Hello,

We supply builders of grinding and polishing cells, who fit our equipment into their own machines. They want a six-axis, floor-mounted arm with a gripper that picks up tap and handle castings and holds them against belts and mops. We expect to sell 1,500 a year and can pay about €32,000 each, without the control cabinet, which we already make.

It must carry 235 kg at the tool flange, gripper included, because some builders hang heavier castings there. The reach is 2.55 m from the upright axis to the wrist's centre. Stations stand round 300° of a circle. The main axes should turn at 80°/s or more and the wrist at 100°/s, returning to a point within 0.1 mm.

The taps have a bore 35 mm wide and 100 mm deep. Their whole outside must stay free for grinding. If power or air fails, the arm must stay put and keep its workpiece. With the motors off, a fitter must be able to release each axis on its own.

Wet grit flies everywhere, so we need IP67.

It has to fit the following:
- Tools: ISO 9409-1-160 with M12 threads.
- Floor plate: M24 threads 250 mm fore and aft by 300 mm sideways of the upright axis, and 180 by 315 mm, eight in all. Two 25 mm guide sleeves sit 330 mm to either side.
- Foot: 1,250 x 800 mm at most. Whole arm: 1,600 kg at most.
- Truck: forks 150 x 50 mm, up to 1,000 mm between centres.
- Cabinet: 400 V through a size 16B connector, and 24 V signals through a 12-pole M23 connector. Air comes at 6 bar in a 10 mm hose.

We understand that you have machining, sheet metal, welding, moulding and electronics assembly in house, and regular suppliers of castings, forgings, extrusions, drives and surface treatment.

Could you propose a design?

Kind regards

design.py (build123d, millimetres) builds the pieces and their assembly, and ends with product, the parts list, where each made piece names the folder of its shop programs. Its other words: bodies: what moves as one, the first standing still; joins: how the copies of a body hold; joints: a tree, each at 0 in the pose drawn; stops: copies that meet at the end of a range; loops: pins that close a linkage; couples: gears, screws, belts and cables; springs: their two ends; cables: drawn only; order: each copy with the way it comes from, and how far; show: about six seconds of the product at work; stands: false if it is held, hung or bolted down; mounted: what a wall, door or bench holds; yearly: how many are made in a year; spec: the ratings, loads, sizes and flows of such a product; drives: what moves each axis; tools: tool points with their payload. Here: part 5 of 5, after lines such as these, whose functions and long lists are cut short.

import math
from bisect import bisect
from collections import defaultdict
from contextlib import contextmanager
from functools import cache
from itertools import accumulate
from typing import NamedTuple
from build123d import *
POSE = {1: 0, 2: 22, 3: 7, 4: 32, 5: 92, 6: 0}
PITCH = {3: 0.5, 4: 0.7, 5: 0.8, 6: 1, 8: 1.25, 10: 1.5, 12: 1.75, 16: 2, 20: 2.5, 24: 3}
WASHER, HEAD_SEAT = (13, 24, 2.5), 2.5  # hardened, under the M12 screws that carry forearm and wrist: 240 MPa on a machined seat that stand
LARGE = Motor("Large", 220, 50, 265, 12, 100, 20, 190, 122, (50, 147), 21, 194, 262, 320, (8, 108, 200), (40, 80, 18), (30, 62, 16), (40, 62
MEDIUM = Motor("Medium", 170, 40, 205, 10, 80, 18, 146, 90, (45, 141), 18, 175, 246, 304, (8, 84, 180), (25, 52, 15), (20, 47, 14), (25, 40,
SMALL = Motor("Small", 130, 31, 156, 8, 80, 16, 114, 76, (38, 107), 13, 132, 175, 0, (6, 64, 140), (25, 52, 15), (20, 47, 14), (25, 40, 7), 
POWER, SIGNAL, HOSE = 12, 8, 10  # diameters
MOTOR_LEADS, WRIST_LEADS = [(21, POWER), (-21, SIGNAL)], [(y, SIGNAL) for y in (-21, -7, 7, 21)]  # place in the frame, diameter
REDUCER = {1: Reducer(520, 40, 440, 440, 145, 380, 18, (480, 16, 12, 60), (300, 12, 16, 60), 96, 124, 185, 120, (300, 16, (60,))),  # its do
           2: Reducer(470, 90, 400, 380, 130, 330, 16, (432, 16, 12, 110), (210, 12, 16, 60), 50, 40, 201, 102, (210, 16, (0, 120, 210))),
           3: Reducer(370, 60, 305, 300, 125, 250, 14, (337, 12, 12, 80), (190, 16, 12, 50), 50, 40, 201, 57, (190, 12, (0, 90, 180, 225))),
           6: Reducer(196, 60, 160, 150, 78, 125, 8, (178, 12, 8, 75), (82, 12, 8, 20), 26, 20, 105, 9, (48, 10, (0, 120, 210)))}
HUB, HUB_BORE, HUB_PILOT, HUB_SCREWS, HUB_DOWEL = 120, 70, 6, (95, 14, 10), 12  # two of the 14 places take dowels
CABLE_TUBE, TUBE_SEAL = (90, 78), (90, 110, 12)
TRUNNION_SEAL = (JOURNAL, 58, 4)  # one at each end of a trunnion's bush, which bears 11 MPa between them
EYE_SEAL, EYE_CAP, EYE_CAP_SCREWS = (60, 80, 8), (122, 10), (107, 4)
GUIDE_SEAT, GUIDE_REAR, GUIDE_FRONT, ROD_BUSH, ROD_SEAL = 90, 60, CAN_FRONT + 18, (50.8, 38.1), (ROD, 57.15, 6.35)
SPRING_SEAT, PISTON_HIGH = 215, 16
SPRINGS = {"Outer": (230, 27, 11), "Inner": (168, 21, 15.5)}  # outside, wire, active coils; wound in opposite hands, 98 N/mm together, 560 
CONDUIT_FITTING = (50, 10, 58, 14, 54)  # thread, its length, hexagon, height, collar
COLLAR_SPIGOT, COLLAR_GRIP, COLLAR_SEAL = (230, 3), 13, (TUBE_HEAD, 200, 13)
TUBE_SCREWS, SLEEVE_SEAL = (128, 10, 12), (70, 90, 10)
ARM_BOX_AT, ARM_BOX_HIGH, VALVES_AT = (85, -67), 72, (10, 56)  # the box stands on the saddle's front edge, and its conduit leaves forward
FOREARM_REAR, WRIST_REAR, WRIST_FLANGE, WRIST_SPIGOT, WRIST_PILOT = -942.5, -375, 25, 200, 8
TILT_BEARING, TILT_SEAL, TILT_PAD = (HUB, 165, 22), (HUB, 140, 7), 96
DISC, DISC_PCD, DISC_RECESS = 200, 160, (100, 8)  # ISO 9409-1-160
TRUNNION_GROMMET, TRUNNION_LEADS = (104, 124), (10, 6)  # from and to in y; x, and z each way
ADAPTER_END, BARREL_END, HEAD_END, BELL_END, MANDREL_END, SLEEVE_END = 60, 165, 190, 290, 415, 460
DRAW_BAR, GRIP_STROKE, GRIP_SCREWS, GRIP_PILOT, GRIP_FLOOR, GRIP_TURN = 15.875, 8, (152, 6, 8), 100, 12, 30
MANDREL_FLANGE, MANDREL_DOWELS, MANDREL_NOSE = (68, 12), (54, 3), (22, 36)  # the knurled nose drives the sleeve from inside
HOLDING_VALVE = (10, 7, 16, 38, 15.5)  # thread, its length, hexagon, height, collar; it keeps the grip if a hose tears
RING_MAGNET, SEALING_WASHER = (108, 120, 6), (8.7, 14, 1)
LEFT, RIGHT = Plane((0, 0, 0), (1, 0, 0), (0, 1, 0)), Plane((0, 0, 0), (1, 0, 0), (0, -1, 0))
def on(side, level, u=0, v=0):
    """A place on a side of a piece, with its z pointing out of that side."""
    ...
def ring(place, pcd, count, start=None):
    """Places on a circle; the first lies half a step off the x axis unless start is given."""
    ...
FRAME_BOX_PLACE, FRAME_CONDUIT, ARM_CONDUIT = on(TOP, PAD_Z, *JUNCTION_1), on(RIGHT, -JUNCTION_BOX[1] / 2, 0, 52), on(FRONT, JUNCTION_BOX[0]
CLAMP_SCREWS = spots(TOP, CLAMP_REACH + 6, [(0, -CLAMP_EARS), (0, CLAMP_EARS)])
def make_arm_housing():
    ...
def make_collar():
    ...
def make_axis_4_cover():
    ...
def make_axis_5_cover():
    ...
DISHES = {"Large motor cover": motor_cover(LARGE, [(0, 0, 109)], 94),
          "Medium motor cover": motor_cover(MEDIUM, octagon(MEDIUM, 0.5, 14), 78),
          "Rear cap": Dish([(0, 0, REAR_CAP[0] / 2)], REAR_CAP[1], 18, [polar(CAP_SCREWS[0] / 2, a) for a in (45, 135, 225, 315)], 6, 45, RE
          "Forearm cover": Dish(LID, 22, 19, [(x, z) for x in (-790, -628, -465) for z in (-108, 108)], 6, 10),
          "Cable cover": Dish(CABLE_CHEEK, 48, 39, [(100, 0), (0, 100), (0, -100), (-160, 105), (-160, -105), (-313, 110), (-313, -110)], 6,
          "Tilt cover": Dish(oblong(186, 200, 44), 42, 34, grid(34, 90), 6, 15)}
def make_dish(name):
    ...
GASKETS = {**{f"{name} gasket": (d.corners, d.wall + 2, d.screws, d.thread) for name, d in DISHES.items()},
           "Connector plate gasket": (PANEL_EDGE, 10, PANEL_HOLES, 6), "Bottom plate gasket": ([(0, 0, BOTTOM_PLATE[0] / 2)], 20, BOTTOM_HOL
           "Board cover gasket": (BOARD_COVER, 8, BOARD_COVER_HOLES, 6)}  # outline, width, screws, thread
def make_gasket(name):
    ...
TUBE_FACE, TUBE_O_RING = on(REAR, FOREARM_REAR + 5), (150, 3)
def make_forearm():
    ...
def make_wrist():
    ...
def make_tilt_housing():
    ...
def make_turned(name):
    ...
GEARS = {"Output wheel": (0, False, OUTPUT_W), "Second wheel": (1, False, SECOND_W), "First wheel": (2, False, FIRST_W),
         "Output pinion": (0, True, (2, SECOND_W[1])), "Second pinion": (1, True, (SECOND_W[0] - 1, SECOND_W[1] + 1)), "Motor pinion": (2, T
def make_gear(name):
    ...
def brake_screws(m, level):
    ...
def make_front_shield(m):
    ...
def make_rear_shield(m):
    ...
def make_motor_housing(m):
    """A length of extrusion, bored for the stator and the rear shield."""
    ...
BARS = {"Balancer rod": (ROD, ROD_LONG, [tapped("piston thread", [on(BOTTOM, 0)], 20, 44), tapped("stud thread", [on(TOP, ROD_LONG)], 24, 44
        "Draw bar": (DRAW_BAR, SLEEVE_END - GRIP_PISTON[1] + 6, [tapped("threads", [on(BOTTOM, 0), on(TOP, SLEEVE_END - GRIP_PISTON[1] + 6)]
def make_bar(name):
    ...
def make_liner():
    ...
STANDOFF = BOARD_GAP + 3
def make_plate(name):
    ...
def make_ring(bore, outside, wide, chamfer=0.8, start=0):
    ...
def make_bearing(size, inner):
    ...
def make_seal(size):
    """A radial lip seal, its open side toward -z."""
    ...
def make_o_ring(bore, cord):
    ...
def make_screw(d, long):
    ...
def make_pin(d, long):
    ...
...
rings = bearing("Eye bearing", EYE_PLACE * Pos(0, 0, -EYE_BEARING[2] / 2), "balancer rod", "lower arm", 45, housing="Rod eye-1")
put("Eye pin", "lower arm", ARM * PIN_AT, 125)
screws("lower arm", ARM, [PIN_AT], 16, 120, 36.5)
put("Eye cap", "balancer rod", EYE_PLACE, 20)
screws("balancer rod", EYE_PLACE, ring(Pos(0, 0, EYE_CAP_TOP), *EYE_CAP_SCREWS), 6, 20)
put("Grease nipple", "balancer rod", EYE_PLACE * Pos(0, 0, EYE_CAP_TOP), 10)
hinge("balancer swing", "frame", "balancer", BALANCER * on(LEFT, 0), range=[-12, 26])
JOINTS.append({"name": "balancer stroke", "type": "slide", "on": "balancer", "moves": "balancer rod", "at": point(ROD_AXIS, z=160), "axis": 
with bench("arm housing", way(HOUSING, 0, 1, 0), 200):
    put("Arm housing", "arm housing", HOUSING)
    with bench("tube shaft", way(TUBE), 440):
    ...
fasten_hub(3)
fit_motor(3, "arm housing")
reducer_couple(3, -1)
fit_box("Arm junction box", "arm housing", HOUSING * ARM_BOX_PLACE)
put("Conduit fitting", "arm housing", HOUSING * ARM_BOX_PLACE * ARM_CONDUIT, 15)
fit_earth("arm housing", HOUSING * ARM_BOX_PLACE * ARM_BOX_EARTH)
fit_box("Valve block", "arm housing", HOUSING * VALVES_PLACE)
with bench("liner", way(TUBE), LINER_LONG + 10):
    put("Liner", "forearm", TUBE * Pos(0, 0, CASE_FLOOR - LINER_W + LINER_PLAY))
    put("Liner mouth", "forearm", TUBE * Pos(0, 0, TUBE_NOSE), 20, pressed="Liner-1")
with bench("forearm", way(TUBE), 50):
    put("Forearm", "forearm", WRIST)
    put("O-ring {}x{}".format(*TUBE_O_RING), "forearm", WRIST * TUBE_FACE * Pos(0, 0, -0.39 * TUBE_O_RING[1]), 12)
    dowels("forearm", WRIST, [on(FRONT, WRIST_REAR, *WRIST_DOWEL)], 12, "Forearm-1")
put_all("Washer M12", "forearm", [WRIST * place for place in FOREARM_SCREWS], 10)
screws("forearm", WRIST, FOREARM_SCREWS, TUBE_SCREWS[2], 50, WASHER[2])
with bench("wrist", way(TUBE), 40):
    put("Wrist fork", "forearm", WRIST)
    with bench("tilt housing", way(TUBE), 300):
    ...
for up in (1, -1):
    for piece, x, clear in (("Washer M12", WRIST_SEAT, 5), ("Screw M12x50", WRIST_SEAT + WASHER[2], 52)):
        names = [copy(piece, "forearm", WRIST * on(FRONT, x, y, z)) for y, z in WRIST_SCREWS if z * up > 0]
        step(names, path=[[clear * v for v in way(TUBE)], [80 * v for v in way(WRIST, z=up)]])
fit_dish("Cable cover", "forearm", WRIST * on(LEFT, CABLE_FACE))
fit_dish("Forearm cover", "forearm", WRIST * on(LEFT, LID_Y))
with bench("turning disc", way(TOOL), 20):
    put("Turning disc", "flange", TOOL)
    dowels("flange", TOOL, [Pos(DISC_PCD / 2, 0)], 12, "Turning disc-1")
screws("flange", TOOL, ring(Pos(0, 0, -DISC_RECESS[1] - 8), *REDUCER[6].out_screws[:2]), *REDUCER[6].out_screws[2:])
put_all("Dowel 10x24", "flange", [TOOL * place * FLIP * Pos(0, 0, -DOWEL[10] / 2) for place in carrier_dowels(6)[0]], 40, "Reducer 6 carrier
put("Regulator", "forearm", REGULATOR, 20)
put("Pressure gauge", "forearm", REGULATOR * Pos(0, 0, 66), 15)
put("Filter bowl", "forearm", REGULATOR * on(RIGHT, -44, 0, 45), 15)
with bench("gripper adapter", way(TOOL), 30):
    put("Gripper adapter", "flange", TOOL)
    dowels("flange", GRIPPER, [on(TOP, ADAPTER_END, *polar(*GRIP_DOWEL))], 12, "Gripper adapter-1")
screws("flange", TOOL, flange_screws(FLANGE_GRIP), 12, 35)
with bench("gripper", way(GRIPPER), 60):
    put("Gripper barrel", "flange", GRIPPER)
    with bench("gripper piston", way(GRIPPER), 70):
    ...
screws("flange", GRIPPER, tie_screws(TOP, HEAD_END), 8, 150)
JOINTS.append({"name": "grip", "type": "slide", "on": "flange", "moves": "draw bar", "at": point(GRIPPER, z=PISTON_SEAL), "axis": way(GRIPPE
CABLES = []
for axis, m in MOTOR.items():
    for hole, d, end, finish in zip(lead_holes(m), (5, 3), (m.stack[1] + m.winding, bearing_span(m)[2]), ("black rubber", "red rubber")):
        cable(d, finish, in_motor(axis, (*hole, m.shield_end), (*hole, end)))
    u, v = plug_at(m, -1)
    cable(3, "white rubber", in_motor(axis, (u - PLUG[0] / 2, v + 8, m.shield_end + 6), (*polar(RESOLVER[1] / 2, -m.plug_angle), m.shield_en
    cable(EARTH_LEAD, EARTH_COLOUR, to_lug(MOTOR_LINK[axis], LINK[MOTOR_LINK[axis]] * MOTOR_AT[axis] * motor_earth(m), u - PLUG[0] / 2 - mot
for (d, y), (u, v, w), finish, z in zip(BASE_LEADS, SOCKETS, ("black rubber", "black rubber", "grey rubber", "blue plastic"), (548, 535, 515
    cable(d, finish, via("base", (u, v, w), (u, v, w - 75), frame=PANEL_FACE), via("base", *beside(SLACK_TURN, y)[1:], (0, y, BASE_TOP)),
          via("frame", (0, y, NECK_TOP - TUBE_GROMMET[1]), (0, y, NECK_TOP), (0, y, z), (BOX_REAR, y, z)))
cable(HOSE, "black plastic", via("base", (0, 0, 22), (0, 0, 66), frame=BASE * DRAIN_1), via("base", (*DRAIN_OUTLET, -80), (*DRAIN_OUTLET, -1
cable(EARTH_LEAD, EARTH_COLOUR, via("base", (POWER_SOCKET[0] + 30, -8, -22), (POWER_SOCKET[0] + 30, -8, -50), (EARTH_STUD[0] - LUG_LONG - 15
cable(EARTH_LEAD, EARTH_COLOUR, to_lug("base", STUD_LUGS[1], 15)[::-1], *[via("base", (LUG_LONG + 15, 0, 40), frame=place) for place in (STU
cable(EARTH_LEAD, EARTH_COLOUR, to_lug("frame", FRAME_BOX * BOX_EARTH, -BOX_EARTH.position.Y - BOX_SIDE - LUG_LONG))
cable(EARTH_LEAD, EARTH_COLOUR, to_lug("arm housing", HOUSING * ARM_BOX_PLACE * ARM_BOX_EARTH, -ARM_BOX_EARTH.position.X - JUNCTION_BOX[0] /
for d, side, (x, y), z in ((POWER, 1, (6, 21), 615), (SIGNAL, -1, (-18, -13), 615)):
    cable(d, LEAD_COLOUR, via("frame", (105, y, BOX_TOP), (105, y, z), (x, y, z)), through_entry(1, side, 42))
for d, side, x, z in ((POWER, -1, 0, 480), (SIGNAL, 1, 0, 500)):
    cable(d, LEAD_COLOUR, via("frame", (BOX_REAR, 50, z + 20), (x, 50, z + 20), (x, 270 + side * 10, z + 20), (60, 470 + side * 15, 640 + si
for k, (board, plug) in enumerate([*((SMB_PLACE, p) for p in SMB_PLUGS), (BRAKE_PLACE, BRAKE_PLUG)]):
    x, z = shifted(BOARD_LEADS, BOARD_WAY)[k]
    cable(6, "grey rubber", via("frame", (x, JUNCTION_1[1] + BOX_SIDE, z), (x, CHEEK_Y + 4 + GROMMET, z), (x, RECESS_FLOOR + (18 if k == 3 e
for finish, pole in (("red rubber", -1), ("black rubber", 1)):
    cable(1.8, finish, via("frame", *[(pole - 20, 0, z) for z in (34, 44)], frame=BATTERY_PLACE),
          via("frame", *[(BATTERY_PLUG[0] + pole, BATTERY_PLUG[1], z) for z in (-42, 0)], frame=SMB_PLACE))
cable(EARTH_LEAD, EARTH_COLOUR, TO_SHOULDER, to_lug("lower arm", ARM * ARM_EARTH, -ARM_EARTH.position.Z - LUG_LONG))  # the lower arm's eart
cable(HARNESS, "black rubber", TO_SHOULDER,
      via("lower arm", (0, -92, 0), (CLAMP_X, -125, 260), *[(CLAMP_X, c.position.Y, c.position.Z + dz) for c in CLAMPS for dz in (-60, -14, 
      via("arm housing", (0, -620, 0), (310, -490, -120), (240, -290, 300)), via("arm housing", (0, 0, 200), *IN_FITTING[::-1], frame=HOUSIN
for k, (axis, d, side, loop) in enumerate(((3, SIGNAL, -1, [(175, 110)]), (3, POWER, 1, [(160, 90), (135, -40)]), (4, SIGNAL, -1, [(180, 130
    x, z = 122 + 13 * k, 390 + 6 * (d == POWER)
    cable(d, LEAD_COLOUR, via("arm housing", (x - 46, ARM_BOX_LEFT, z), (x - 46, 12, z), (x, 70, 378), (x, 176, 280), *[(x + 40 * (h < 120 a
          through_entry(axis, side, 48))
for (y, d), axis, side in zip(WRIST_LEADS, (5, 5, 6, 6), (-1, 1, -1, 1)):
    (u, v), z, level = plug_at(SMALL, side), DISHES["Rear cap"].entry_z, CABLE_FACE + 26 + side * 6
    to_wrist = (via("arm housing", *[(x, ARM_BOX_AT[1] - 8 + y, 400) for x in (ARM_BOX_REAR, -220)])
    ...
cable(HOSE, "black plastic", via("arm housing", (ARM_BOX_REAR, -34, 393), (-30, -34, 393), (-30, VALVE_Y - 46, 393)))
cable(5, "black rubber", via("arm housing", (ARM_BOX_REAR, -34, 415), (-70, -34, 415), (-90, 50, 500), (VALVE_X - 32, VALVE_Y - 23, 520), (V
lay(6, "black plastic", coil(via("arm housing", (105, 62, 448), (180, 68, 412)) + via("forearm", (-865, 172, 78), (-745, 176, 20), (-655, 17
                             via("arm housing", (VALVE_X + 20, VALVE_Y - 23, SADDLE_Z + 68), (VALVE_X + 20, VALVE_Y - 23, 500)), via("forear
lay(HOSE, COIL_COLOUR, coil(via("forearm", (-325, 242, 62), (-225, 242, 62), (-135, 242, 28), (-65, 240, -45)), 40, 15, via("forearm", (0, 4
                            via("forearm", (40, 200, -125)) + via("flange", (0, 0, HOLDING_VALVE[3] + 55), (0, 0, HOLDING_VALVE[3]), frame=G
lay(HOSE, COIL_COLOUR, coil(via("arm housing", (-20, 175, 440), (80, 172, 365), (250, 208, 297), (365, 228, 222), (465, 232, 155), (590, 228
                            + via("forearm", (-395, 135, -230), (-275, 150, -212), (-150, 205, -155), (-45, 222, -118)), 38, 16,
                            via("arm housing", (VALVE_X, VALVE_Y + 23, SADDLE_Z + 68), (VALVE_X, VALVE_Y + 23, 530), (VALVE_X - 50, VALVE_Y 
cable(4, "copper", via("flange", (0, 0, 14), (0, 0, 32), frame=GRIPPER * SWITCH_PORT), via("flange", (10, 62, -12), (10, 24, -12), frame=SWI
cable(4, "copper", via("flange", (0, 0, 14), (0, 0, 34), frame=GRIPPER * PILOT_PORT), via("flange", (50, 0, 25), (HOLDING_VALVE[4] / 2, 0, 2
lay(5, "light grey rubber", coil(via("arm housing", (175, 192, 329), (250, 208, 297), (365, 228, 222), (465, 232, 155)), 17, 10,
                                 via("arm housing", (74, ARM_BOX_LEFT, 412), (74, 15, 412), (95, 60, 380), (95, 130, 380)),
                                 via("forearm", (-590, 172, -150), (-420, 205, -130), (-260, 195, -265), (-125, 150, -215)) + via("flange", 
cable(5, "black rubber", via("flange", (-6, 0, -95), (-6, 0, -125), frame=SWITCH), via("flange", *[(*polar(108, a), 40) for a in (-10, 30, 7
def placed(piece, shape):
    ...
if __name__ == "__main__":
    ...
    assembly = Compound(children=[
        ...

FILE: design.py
        *placed("Grease nipple", make_fitting(8, 5.5, 9, 12, 6.5)),  # Grease nipple
        *placed("Arm housing", make_arm_housing()),  # Arm housing
        *placed("Tube shaft", make_turned("Tube shaft")),  # Tube shaft
        *placed("Front tube bearing outer ring", make_bearing(BEARINGS["Front tube bearing"][0], inner=False)),  # Front tube bearing outer ring
        *placed("Front tube bearing inner ring", make_bearing(BEARINGS["Front tube bearing"][0], inner=True)),  # Front tube bearing inner ring
        *placed("Collar", make_collar()),  # Collar

        *placed("Tube seal", make_seal(COLLAR_SEAL)),  # Tube seal
        *placed("Rear tube bearing outer ring", make_bearing(BEARINGS["Rear tube bearing"][0], inner=False)),  # Rear tube bearing outer ring
        *placed("Rear tube bearing inner ring", make_bearing(BEARINGS["Rear tube bearing"][0], inner=True)),  # Rear tube bearing inner ring
        *placed("Gear bearing outer ring", make_bearing(BEARINGS["Gear bearing"][0], inner=False)),  # Gear bearing outer ring
        *placed("Gear bearing inner ring", make_bearing(BEARINGS["Gear bearing"][0], inner=True)),  # Gear bearing inner ring
        *placed("Preload shim", make_plate("Preload shim")),  # Preload shim
        *placed("Output wheel", make_gear("Output wheel")),  # Output wheel
        *placed("Screw M10x50", make_screw(10, 50)),  # Screw M10x50
        *placed("Cable sleeve", make_turned("Cable sleeve")),  # Cable sleeve
        *placed("Second pinion", make_gear("Second pinion")),  # Second pinion
        *placed("Parallel key", make_key()),  # Parallel key
        *placed("First wheel", make_gear("First wheel")),  # First wheel
        *placed("Output pinion", make_gear("Output pinion")),  # Output pinion
        *placed("Second wheel", make_gear("Second wheel")),  # Second wheel
        *placed("Dowel 8x20", make_pin(8, 20)),  # Dowel 8x20
        *placed("Axis 4 cover", make_axis_4_cover()),  # Axis 4 cover
        *placed("Screw M8x40", make_screw(8, 40)),  # Screw M8x40
        *placed("Medium motor shaft", make_turned("Medium motor shaft")),  # Medium motor shaft
        *placed("Medium rotor", make_rotor(MEDIUM)),  # Medium rotor
        *placed("Small front bearing outer ring", make_bearing(BEARINGS["Small front bearing"][0], inner=False)),  # Small front bearing outer ring
        *placed("Small front bearing inner ring", make_bearing(BEARINGS["Small front bearing"][0], inner=True)),  # Small front bearing inner ring
        *placed("Medium front shield", make_front_shield(MEDIUM)),  # Medium front shield
        *placed("Small motor seal", make_seal(SMALL.seal)),  # Small motor seal
        *placed("Medium motor housing", make_motor_housing(MEDIUM)),  # Medium motor housing
        *placed("Medium stator", make_stator(MEDIUM)),  # Medium stator
        *placed("Medium brake body", make_brake(MEDIUM, disc=False)),  # Medium brake body
        *placed("Medium brake disc", make_brake(MEDIUM, disc=True)),  # Medium brake disc
        *placed("Small rear bearing outer ring", make_bearing(BEARINGS["Small rear bearing"][0], inner=False)),  # Small rear bearing outer ring
        *placed("Small rear bearing inner ring", make_bearing(BEARINGS["Small rear bearing"][0], inner=True)),  # Small rear bearing inner ring
        *placed("Small wave washer", make_wave_washer(SMALL)),  # Small wave washer
        *placed("Medium rear shield", make_rear_shield(MEDIUM)),  # Medium rear shield
        *placed("Screw M8x180", make_screw(8, 180)),  # Screw M8x180
        *placed("Medium motor cover gasket", make_gasket("Medium motor cover gasket")),  # Medium motor cover gasket
        *placed("Medium motor cover", make_dish("Medium motor cover")),  # Medium motor cover
        *placed("Motor pinion", make_gear("Motor pinion")),  # Motor pinion
        *placed("Spring pin 5x24", make_pin(5, 24)),  # Spring pin 5x24
        *placed("O-ring 80x2", make_o_ring(80, 2)),  # O-ring 80x2
        *placed("Sleeve seal", make_seal(SLEEVE_SEAL)),  # Sleeve seal
        *placed("Rear cap gasket", make_gasket("Rear cap gasket")),  # Rear cap gasket
        *placed("Rear cap", make_dish("Rear cap")),  # Rear cap
        *placed("Screw M6x55", make_screw(6, 55)),  # Screw M6x55
        *placed("Wrist cable entry", make_cable_entry(WRIST_LEADS)),  # Wrist cable entry
        *placed("Reducer 3 case", make_reducer(3, "case")),  # Reducer 3 case
        *placed("Reducer 3 carrier", make_reducer(3, "carrier")),  # Reducer 3 carrier
        *placed("Reducer 3 crank", make_reducer(3, "crank")),  # Reducer 3 crank
        *placed("Reducer 3 disc", make_reducer(3, "disc")),  # Reducer 3 disc
        *placed("Reducer 3 main bearing", make_reducer(3, "bearing")),  # Reducer 3 main bearing
        *placed("O-ring 300x2", make_o_ring(300, 2)),  # O-ring 300x2
        *placed("Reducer 3 seal", make_seal(reducer_seal(3))),  # Reducer 3 seal
        *placed("Screw M12x80", make_screw(12, 80)),  # Screw M12x80
        *placed("Short stop pin", make_turned("Short stop pin")),  # Short stop pin
        *placed("Reducer 3 input gear", make_input_gear(3)),  # Reducer 3 input gear
        *placed("Arm junction box", make_junction_box(ARM_BOX_HIGH, ARM_CONDUIT)),  # Arm junction box
        *placed("Valve block", make_valve_block()),  # Valve block
        *placed("Liner", make_liner()),  # Liner
        *placed("Liner mouth", make_turned("Liner mouth")),  # Liner mouth
        *placed("Forearm", make_forearm()),  # Forearm
        *placed("O-ring 150x3", make_o_ring(*TUBE_O_RING)),  # O-ring 150x3
        *placed("Washer M12", make_ring(*WASHER, 0)),  # Washer M12
        *placed("Screw M12x50", make_screw(12, 50)),  # Screw M12x50
        *placed("Wrist fork", make_wrist()),  # Wrist fork
        *placed("Tilt housing", make_tilt_housing()),  # Tilt housing
        *placed("Reducer 6 case", make_reducer(6, "case")),  # Reducer 6 case
        *placed("Reducer 6 carrier", make_reducer(6, "carrier")),  # Reducer 6 carrier
        *placed("Reducer 6 crank", make_reducer(6, "crank")),  # Reducer 6 crank
        *placed("Reducer 6 disc", make_reducer(6, "disc")),  # Reducer 6 disc
        *placed("Reducer 6 main bearing", make_reducer(6, "bearing")),  # Reducer 6 main bearing
        *placed("O-ring 150x2", make_o_ring(150, 2)),  # O-ring 150x2
        *placed("Reducer 6 seal", make_seal(reducer_seal(6))),  # Reducer 6 seal
        *placed("Screw M8x75", make_screw(8, 75)),  # Screw M8x75
        *placed("Small motor shaft", make_turned("Small motor shaft")),  # Small motor shaft
        *placed("Small rotor", make_rotor(SMALL)),  # Small rotor
        *placed("Small front shield", make_front_shield(SMALL)),  # Small front shield
        *placed("Small motor housing", make_motor_housing(SMALL)),  # Small motor housing
        *placed("Small stator", make_stator(SMALL)),  # Small stator
        *placed("Small brake body", make_brake(SMALL, disc=False)),  # Small brake body
        *placed("Small brake disc", make_brake(SMALL, disc=True)),  # Small brake disc
        *placed("Small rear shield", make_rear_shield(SMALL)),  # Small rear shield
        *placed("Screw M6x140", make_screw(6, 140)),  # Screw M6x140
        *placed("Reducer 6 input gear", make_input_gear(6)),  # Reducer 6 input gear
        *placed("Small oil plug", make_oil_plug(10, 8, 14)),  # Small oil plug
        *placed("Tilt cover gasket", make_gasket("Tilt cover gasket")),  # Tilt cover gasket
        *placed("Tilt cover", make_dish("Tilt cover")),  # Tilt cover
        *placed("Screw M6x25", make_screw(6, 25)),  # Screw M6x25
        *placed("Calibration scale", make_plate("Calibration scale")),  # Calibration scale
        *placed("Screw M4x8", make_screw(4, 8)),  # Screw M4x8
        *placed("Tilt seal", make_seal(TILT_SEAL)),  # Tilt seal
        *placed("Tilt bearing outer ring", make_bearing(BEARINGS["Tilt bearing"][0], inner=False)),  # Tilt bearing outer ring
        *placed("Tilt bearing inner ring", make_bearing(BEARINGS["Tilt bearing"][0], inner=True)),  # Tilt bearing inner ring
        *placed("Gear trunnion", make_turned("Gear trunnion")),  # Gear trunnion
        *placed("Support trunnion", make_turned("Support trunnion")),  # Support trunnion
        *placed("Screw M8x45", make_screw(8, 45)),  # Screw M8x45
        *placed("Dowel 12x70", make_pin(12, 70)),  # Dowel 12x70
        *placed("Screw M10x90", make_screw(10, 90)),  # Screw M10x90
        *placed("Axis 5 cover", make_axis_5_cover()),  # Axis 5 cover
        *placed("Trunnion grommet", make_grommet(HUB_BORE, TRUNNION_GROMMET[1] - TRUNNION_GROMMET[0], [(TRUNNION_LEADS[0], side * TRUNNION_LEADS[1], SIGNAL) for side in (-1, 1)])),  # Trunnion grommet
        *placed("Twin clamp", make_twin_clamp()),  # Twin clamp
        *placed("Screw M6x35", make_screw(6, 35)),  # Screw M6x35
        *placed("Lead bracket", make_plate("Lead bracket")),  # Lead bracket
        *placed("O-ring 200x2", make_o_ring(WRIST_SPIGOT, 2)),  # O-ring 200x2
        *placed("Cable cover gasket", make_gasket("Cable cover gasket")),  # Cable cover gasket
        *placed("Cable cover", make_dish("Cable cover")),  # Cable cover
        *placed("Forearm cover gasket", make_gasket("Forearm cover gasket")),  # Forearm cover gasket
        *placed("Forearm cover", make_dish("Forearm cover")),  # Forearm cover
        *placed("Dowel 10x24", make_pin(10, 24)),  # Dowel 10x24
        *placed("Turning disc", make_turned("Turning disc")),  # Turning disc
        *placed("Screw M8x20", make_screw(8, 20)),  # Screw M8x20
        *placed("Regulator", make_regulator()),  # Regulator
        *placed("Pressure gauge", make_gauge()),  # Pressure gauge
        *placed("Filter bowl", make_filter_bowl()),  # Filter bowl
        *placed("Gripper adapter", make_turned("Gripper adapter")),  # Gripper adapter
        *placed("Gripper barrel", make_turned("Gripper barrel")),  # Gripper barrel
        *placed("Gripper piston", make_turned("Gripper piston")),  # Gripper piston
        *placed("Ring magnet", make_ring(*RING_MAGNET, 0.3)),  # Ring magnet
        *placed("Draw bar", make_bar("Draw bar")),  # Draw bar
        *placed("Sealing washer", make_ring(*SEALING_WASHER, 0)),  # Sealing washer
        *placed("O-ring 120x3", make_o_ring(120, 3)),  # O-ring 120x3
        *placed("O-ring 125x2", make_o_ring(125, 2)),  # O-ring 125x2
        *placed("Gripper head", make_turned("Gripper head")),  # Gripper head
        *placed("O-ring 15.5x2", make_o_ring(15.5, 2)),  # O-ring 15.5x2
        *placed("Mandrel", make_turned("Mandrel")),  # Mandrel
        *placed("Gripper bell", make_turned("Gripper bell")),  # Gripper bell
        *placed("Screw M8x65", make_screw(8, 65)),  # Screw M8x65
        *placed("Expanding sleeve", make_ring(MANDREL_NOSE[0], 34, SLEEVE_END - MANDREL_END)),  # Expanding sleeve
        *placed("Mandrel tip", make_turned("Mandrel tip")),  # Mandrel tip
        *placed("Screw M8x30", make_screw(8, 30)),  # Screw M8x30
        *placed("Hose fitting", make_fitting(10, 7, 16, 20, 15.5, 6)),  # Hose fitting
        *placed("Holding valve", make_fitting(*HOLDING_VALVE)),  # Holding valve
        *placed("Pipe fitting", make_fitting(5, 5, 8, 14, 7.8, 2.5)),  # Pipe fitting
        *placed("Stroke sensor", make_side_unit(160)),  # Stroke sensor
        *placed("Pressure switch", make_side_unit(95)),  # Pressure switch
        *placed("Screw M8x150", make_screw(8, 150)),  # Screw M8x150
    ])

ORANGE, STEEL, BLACK = "#f2611d paint", "steel", "blackened steel"
IRON, CAST_ALU, ALLOY, GEAR_STEEL = "ductile iron", "aluminium A356", "alloy steel 42CrMo4", "case-hardening steel 16MnCr5"
MADE = [
    (IRON, ORANGE, ["Base", "Frame", "Lower arm", "Arm housing", "Forearm", "Wrist fork", "Tilt housing", "Balancer housing", "Bearing block", "Rod eye", "Rod guide"]),
    (IRON, "cast iron", ["Tube shaft", "Balancer piston"]),
    (CAST_ALU, ORANGE, ["Collar", "Axis 4 cover", "Axis 5 cover", *DISHES, *[f"{m.size} {end} shield" for m in (LARGE, MEDIUM, SMALL) for end in ("front", "rear")]]),
    ("aluminium 6063-T6", ORANGE, [f"{m.size} motor housing" for m in (LARGE, MEDIUM, SMALL)]),
    (ALLOY, STEEL, [*[f"{m.size} motor shaft" for m in (LARGE, MEDIUM, SMALL)], "Gear trunnion", "Support trunnion", "Eye pin"]),
    (ALLOY, BLACK, ["Turning disc", "Mandrel"]),
    (GEAR_STEEL, STEEL, list(GEARS)),
    ("steel C45", STEEL, ["Cable tube", "Cable sleeve", "Eye spacer"]),
    ("mild steel S235", "zinc steel", ["Lead bracket"]),
    (ALLOY, ORANGE, ["Damper post"]),
    ("aluminium 7075-T6", "black anodised", ["Gripper adapter", "Gripper head"]),
    ("hardened shaft steel", "chrome", list(BARS)),
    ("aluminium 6061-T6", "aluminium", ["Gripper barrel", "Gripper piston", "Gripper bell"]),
    ("stainless steel 304", "stainless steel", ["Mandrel tip", "Calibration scale"]),
    ("mild steel S235", ORANGE, ["Connector plate", "Bottom plate", "Board cover", "Button guard"]),
    ("structural steel S355", ORANGE, ["Fork pocket", "Balancer cover", "Stop pin", "Short stop pin", "Eye cap"]),
    ("spring steel", STEEL, [f"{name} spring" for name in SPRINGS]),
    ("FR4", "green plastic", ["Measurement board", "Brake release board"]),
    ("spring steel", STEEL, ["Preload shim"]),
    ("TPU", "#e8581c plastic", ["Damper sleeve"]),
    ("rubber NBR", "black rubber", list(GASKETS)),
    ("acetal (POM)", "white plastic", ["Liner", "Liner mouth"])]


def bought(name, finish, grams, material="steel", threads=None, **more):
    return {"bought": name, "finish": finish, "material": material, "grams": round(grams, 1), **({"threads": threads} if threads else {}), **more}


def thread(male, d, place, z0, z1, pitch=None):
    return {"male": male, "d": d, "pitch": pitch or PITCH[d], "from": point(place, z=z0), "to": point(place, z=z1)}


def stud(d, long, pitch=None):
    return [thread(True, d, Pos(), 0, -long, pitch)]


def conduit_thread(place):
    return [thread(False, CONDUIT_FITTING[0], place, 0, -CONDUIT_FITTING[1] - 3, 1.5)]


def reducer_parts(axis):
    r, grams = REDUCER[axis], REDUCER[axis].kg * 1000
    name = f"cycloidal reducer, {'hollow, ' * (axis == 1)}{r.outside} mm, {r.ratio}:1, {RATING[axis][0]} N m"
    holes = [thread(False, r.out_screws[2], p, r.out, round(0.72 * r.out, 1)) for p in ring(Pos(), *r.out_screws[:2])]
    parts = {"case": bought(name, ORANGE, 0.33 * grams), "carrier": bought(name, STEEL, 0.37 * grams, threads=holes), "crank": bought(name, STEEL, 0.025 * grams),
             "disc": bought(name, STEEL, 0.08 * grams), "main bearing": bought(name, "chrome", 0.025 * grams), "input gear": bought(name, STEEL, 0.008 * grams),
             "seal": lip_seal(reducer_seal(axis))}
    return {f"Reducer {axis} {part}": unit for part, unit in {**parts, **({"centre gear": bought(name, STEEL, 6000)} if axis == 1 else {})}.items()}


def motor_parts(m):
    torque, amps, holds, stator, rotor, brake = WINDINGS[m.size]
    motor, stop = f"frameless servo motor {m.stator} mm, 400 V {amps} A, {torque} N m, potted, class F", f"spring-set holding brake 24 V 20 W, {holds} N m"
    return {f"{m.size} stator": bought(motor, "copper", stator), f"{m.size} rotor": bought(motor, "dark grey paint", rotor), f"{m.size} brake disc": bought(stop, STEEL, 0.15 * brake),
            f"{m.size} brake body": bought(stop, BLACK, 0.85 * brake, threads=[thread(False, 5, p, 0, -13) for p in brake_screws(m, 0)])}


def lip_seal(size):
    return bought("radial lip seal {}x{}x{}".format(*size), "black rubber", size[1] * size[2] / 20, "rubber NBR")


# Motors: continuous N m, amps, the brake's N m, and grams of stator, rotor and brake. Peak torque is three times the continuous one; at top speed none needs over 330 V.
# All three work at 20 kPa of shear in the air gap, or just under. Each brake holds 1.8 times its joint's rated torque, or more.
WINDINGS = {"Large": (45, 25, 80, 12500, 7000, 3600), "Medium": (24, 15, 20, 7500, 4000, 1700), "Small": (12, 8, 20, 3100, 2000, 1150)}
# At the joint: rated and peak N m, degrees a second. The cycloidal reducers pass 80% and set the limit; the spur trains pass 94%.
# Stretched out with 235 kg, axis 2 bears 13 kN m, of which the balancer leaves its drive 6.9 at most, in any pose.
RATING = {1: (4900, 12000, 100), 2: (7000, 17500, 90), 3: (4900, 12000, 90), 4: (1320, 3000, 170), 5: (1320, 3000, 120), 6: (780, 1900, 190)}

PIECES = {
    **{name: {"folder": name.lower().replace(" ", "_"), "material": material, "finish": finish} for material, finish, names in MADE for name in names},
    **{name: {"bought": f"ISO4762 M{d}x{long}", "finish": BLACK} for name, (d, long) in SCREWS.items()},  # class 12.9, set with a compound that locks and seals the thread
    **{name: {"bought": f"ORING {name[7:]}", "material": "rubber NBR"} for name in PLACES if name.startswith("O-ring")},
    **{f"{name} {ring_} ring": bought(title, "chrome", share * grams) for name, (_, title, grams) in BEARINGS.items() for ring_, share in (("inner", 0.35), ("outer", 0.65))},
    **{name: unit for axis in REDUCER for name, unit in reducer_parts(axis).items()},
    **{name: unit for m in (LARGE, MEDIUM, SMALL) for name, unit in motor_parts(m).items()},
    "Resolver stator": bought("resolver size 15, 7 V 10 kHz", STEEL, 55), "Resolver rotor": bought("resolver size 15, 7 V 10 kHz", "copper", 30),
    "Power plug": bought("keyed plug and socket, 8 poles, 600 V 80 A peak", "black plastic", 25, "PA6-GF30"),
    "Resolver plug": bought("keyed plug and socket, 8 poles, 50 V 3 A", "white plastic", 15, "PA6-GF30"),
    "Large motor seal": lip_seal(LARGE.seal), "Small motor seal": lip_seal(SMALL.seal), "Cable tube seal": lip_seal(TUBE_SEAL), "Tube seal": lip_seal(COLLAR_SEAL),
    "Sleeve seal": lip_seal(SLEEVE_SEAL), "Tilt seal": lip_seal(TILT_SEAL), "Trunnion seal": lip_seal(TRUNNION_SEAL),
    "Rod wiper": bought("metal-cased rod wiper {}x{}x{}".format(*ROD_SEAL), "black rubber", 18, "rubber NBR"),
    **{f"{m.size} wave washer": bought(f"wave washer for a {m.rear_bearing[1]} mm bearing, 4 mm free, 250 N at 2", BLACK, 4, "spring steel") for m in (LARGE, SMALL)},
    "Sealing washer": bought("bonded sealing washer {}x{}x{}".format(*SEALING_WASHER), "zinc steel", 0.7),
    "Ring magnet": bought("ring magnet NdFeB {}x{}x{}".format(*RING_MAGNET), "chrome", 97),
    "Motor cable entry": bought("split cable entry frame 84x36, IP67, with grommets of 12 and 8 mm", "black plastic", 45, "PA6-GF30"),
    "Wrist cable entry": bought("split cable entry frame 84x36, IP67, with four grommets of 8 mm", "black plastic", 45, "PA6-GF30"),
    "Grease nipple": bought("grease nipple DIN 71412 M8x1", "zinc steel", 4, threads=stud(8, 5.5, 1)), "Eye seal": lip_seal(EYE_SEAL),
    "Drain fitting": bought("hose fitting M16x1.5 for 10 mm oil hose, with sealing ring", "chrome", 30, "brass", stud(16, 12, 1.5)),
    "Drain outlet": bought("bulkhead fitting M16x1.5 for 10 mm oil hose, with screw cap", "chrome", 40, "brass", stud(16, 12, 1.5)),
    "Oil plug": bought("oil plug DIN 908 M16x1.5 with sealing ring", BLACK, 24, threads=stud(16, 11, 1.5)),
    "Small oil plug": bought("oil plug DIN 908 M10x1 with sealing ring", BLACK, 8, threads=stud(10, 8, 1)),
    "Membrane vent": bought("membrane vent M16x1.5, IP67", "brass", 30, "brass", stud(16, 10, 1.5)),
    "Parallel key": bought("parallel key DIN 6885 A 8x7x16", STEEL, 6),
    **{f"Spring pin {d}x{long}": bought(f"coiled spring pin ISO 8748 {d}x{long}, heavy duty", BLACK, d * d * long / 230, "spring steel") for d, long in (LARGE.cross_pin, SMALL.cross_pin)},
    **{name: {"bought": f"ISO2338 {name[6:]}"} for name in PLACES if name.startswith("Dowel")},
    "Eye stud": {"bought": "ROD M24x70"}, "Nut M6": {"bought": "ISO4032 M6"}, "Washer M12": {"bought": "ISO7089 M12", "finish": BLACK},  # 300 HV
    "Earth lug": bought("toothed ring terminal M6 for 6 mm2, tinned", "zinc steel", 2.5, "copper"),
    "Twin clamp": bought("twin clamp DIN 3015-3 for two leads of 8 mm, with cover plate", "black plastic", 35, "PA6"),
    "Trunnion grommet": bought("split strain relief grommet 70 mm for two leads of 8 mm", "black rubber", 90, "rubber NBR"),
    "Rod bush": bought("oiled bronze bush 44.45x50.8x38.1", "bronze", 150, "bronze"), "Trunnion bush": bought("oiled bronze bush 50x56x32", "bronze", 140, "bronze"),
    "Power socket": bought("rectangular connector size 16B, motor power, brakes and earth, 690 V", "grey paint", 320, "aluminium"),
    "Signal socket": bought("M23 signal socket, 12 poles, M20x1.5", "chrome", 70, "brass", stud(20, 10, 1.5)),
    "Air inlet": bought("bulkhead push-in fitting M16x1.5 for 10 mm hose", "chrome", 30, "brass", stud(16, 12, 1.5)),
    "Frame junction box": bought("harness junction box with keyed plugs, axes 1 to 6", "dark grey paint", 900, "aluminium", conduit_thread(FRAME_CONDUIT)),
    "Arm junction box": bought("harness junction box with keyed plugs, axes 3 to 6", ORANGE, 600, "aluminium", conduit_thread(ARM_CONDUIT)),
    "Conduit fitting": bought("conduit fitting M50x1.5 for 42 mm conduit, IP67", "black plastic", 45, "PA6", stud(*CONDUIT_FITTING[:2], 1.5)),
    "Harness clamp": bought("split harness clamp 42 mm on a post, M8", "zinc steel", 170, threads=[thread(False, 8, Pos(), 0, 20), *(thread(False, 5, p, -6, -16) for p in CLAMP_SCREWS)]),
    "Harness clamp cap": bought("split harness clamp 42 mm on a post, M8", "zinc steel", 55),
    "Standoff": bought(f"blind self-clinching standoff M3x{STANDOFF}", "zinc steel", 0.9, threads=[thread(False, 3, Pos(), STANDOFF, 3)]),
    "Boot": bought("silicone boot for a 9 mm hole, wall 0.8", "black rubber", 0.3, "silicone", flexible=True),
    "Grommet": bought("split cable grommet 60 mm for four leads of 6 mm", "black rubber", 32, "rubber NBR"),
    "Tube grommet": bought("split cable grommet 122 mm for leads of 26, 18, 10 and 10 mm", "black rubber", 200, "rubber NBR"),
    "Battery pack": bought("lithium battery pack 3.6 V 17 Ah in a hard case with two ears, with protection, lead and plug", "blue plastic", 130, "ABS"),
    "Valve block": bought("valve block with non-return inlet, two 3/2 solenoid valves 24 V 2 W, one normally open", "black plastic", 850, "aluminium"),
    "Regulator": bought("air pressure regulator G1/4 with reverse flow, on an M8 stud", "black plastic", 220, "aluminium", stud(8, 10) + [thread(False, 10, Pos(), 66, 56, 1), thread(False, 24, on(RIGHT, 0, 0, 45), 44, 34, 1.5)]),
    "Pressure gauge": bought("pressure gauge 50 mm, 10 bar", "white plastic", 70, threads=stud(10, 9, 1)),
    "Filter bowl": bought("air filter bowl 38 mm", "#2b3a78 plastic", 45, "PC", stud(24, 9, 1.5)),
    "Hose fitting": bought("push-in fitting M10x1 for 10 mm hose, with sealing ring", "chrome", 20, "brass", stud(10, 7, 1)),
    "Holding valve": bought("piloted non-return valve M10x1 for 10 mm hose, with pilot port for 4 mm pipe", "chrome", 65, "brass", stud(*HOLDING_VALVE[:2], 1)),
    "Pipe fitting": bought("compression fitting M5 for 4 mm pipe, with sealing ring", "chrome", 4, "brass", stud(5, 5)),
    "Expanding sleeve": bought("polyurethane tube 34x22x45, 90 Shore A", "light grey rubber", 28, "TPU"),
    "Stroke sensor": bought("magnetic stroke sensor 24 V", "black plastic", 260, "aluminium", [thread(False, 8, Pos(), 0, -18)]),
    "Pressure switch": bought("pressure switch 24 V, 10 bar", "#8a7466 paint", 220, "aluminium", [thread(False, 8, Pos(), 0, -18)])}

product = {
    "name": "Six-axis grinding arm, 235 kg at 2.55 m",
    "yearly": 1500,
    "pieces": PIECES,
    "bodies": dict(BODIES),
    # Gear covers, collar, motor shields, both trunnions, output wheels and the balancer's cover and rod guide are bolted metal to metal over a flange sealant, which is no piece here
    "joins": JOINS,
    "joints": JOINTS,
    "couples": COUPLES,
    "loops": [{"between": ["balancer rod", "lower arm"], "at": point(EYE_PLACE), "axis": way(EYE_PLACE)}],
    "springs": [{"copy": f"{name} spring-1", "from": ["balancer rod", point(ROD_AXIS, z=PISTON_X + PISTON_HIGH)], "to": ["balancer", point(ROD_AXIS, z=SPRING_SEAT)]} for name in SPRINGS]
               + [{"copy": "Expanding sleeve-1", "from": ["flange", point(TOOL, z=MANDREL_END)], "to": ["draw bar", point(TOOL, z=SLEEVE_END)]}],
    "stops": [{"joint": "grip", "at": 0, "between": ["Gripper piston-1", "Gripper head-1"]}, {"joint": "grip", "at": GRIP_STROKE, "between": ["Gripper piston-1", "Gripper barrel-1"]}],
    "drives": [*[{"joint": f"axis {axis}", "by": [MOTOR_PARTS[axis]["stator"], MOTOR_PARTS[axis]["rotor"]], "rated": rated, "peak": peak, "speed": speed, "brake": True}
                 for axis, (rated, peak, speed) in RATING.items()],
               {"joint": "grip", "by": ["Gripper barrel-1", "Gripper piston-1"], "rated": 6500, "peak": 7200, "speed": 60}],  # 121 cm2 at 6 bar; the sleeve swells from 34 to 36.1 mm
    "tools": [{"on": "Turning disc-1", "at": point(TOOL), "payload_kg": 235}],

    # The cabinet holds the fuses of all rails, the six drivers, the brake output and the stop buttons: the drives brake the arm, the brake line opens, and then the drive contactors. Rails:
    #   400 V driver outputs, by the power socket and the junction boxes to each motor's own power lead and plug:
    #     motors 1 to 3 25 A (75 peak) on nine cores of 6 mm2 in the 26 mm cable, then 4 mm2;
    #     motor 4 15 A (45) and motors 5 and 6 8 A (24) on nine cores of 2.5 mm2 in the 18 mm cable, then 2.5 and 1 mm2;
    #     earth to the stud on the connector plate and by a strap to the base; by a core of both cables to the junction boxes, and from them to the earth screws of frame, lower arm and arm housing;
    #     by a core of each power lead to its motor's earth screw; motors 5 and 6 earth the wrist fork with the forearm, and the tilt housing, through their bare bolted flanges
    #   24 V 5 A brake line and 24 V 5 A for the release buttons, by the same socket to the brake release board; from it 0.83 A to each brake, in its motor's power lead
    #   24 V 0.3 A and RS-422, by the signal socket and the 10 mm cable to the measurement board; from it 10 kHz to each resolver, and sine and cosine back, in the 8 mm leads
    #   3.6 V from the battery to the measurement board, which excites the resolvers in short bursts and counts turns while the supply is off
    #   24 V 0.5 A inputs and outputs, by the signal socket and the main harness to the arm's junction box: two valves of 2 W, pressure switch, stroke sensor
    #   Air at 6 bar, by the inlet and the main harness to the valve block; without power the gripping side stays filled, and the holding valve shuts it off if a hose tears
    # The main harness is a conduit of 36 mm bore, 60% filled by the leads of axes 3 to 6 and the air hose, drawn as one cable
    "cables": CABLES,
    "order": ORDER,  # cables are threaded and plugged before their covers go on, and the gears get their oil last
    "show": [{"move": {"grip": GRIP_STROKE}, "seconds": 0.5},
             {"move": {"axis 2": -30, "axis 3": -5, "axis 5": -30}, "seconds": 1},
             {"move": {"axis 1": -70, "axis 2": -4, "axis 3": 14, "axis 4": -32, "axis 5": -125}, "seconds": 1.5},
             {"move": {"axis 4": 25, "axis 6": 180}, "seconds": 1},
             {"move": {"axis 4": -70, "axis 5": -60, "axis 6": -180}, "seconds": 1.2},
             {"move": {f"axis {axis}": 0 for axis in POSE}, "seconds": 1.5},
             {"move": {"grip": 0}, "seconds": 0.4}],
    "stands": False,
    "mounted": ["Base-1"],
    "spec": {"grams": 1330000, "volts": 400, "ip": 67, "mates": [["Turning disc-1", f"PCD {DISC_PCD}"]]},  # the arm's 1310 kg, and about 20 for gripper and valves
}
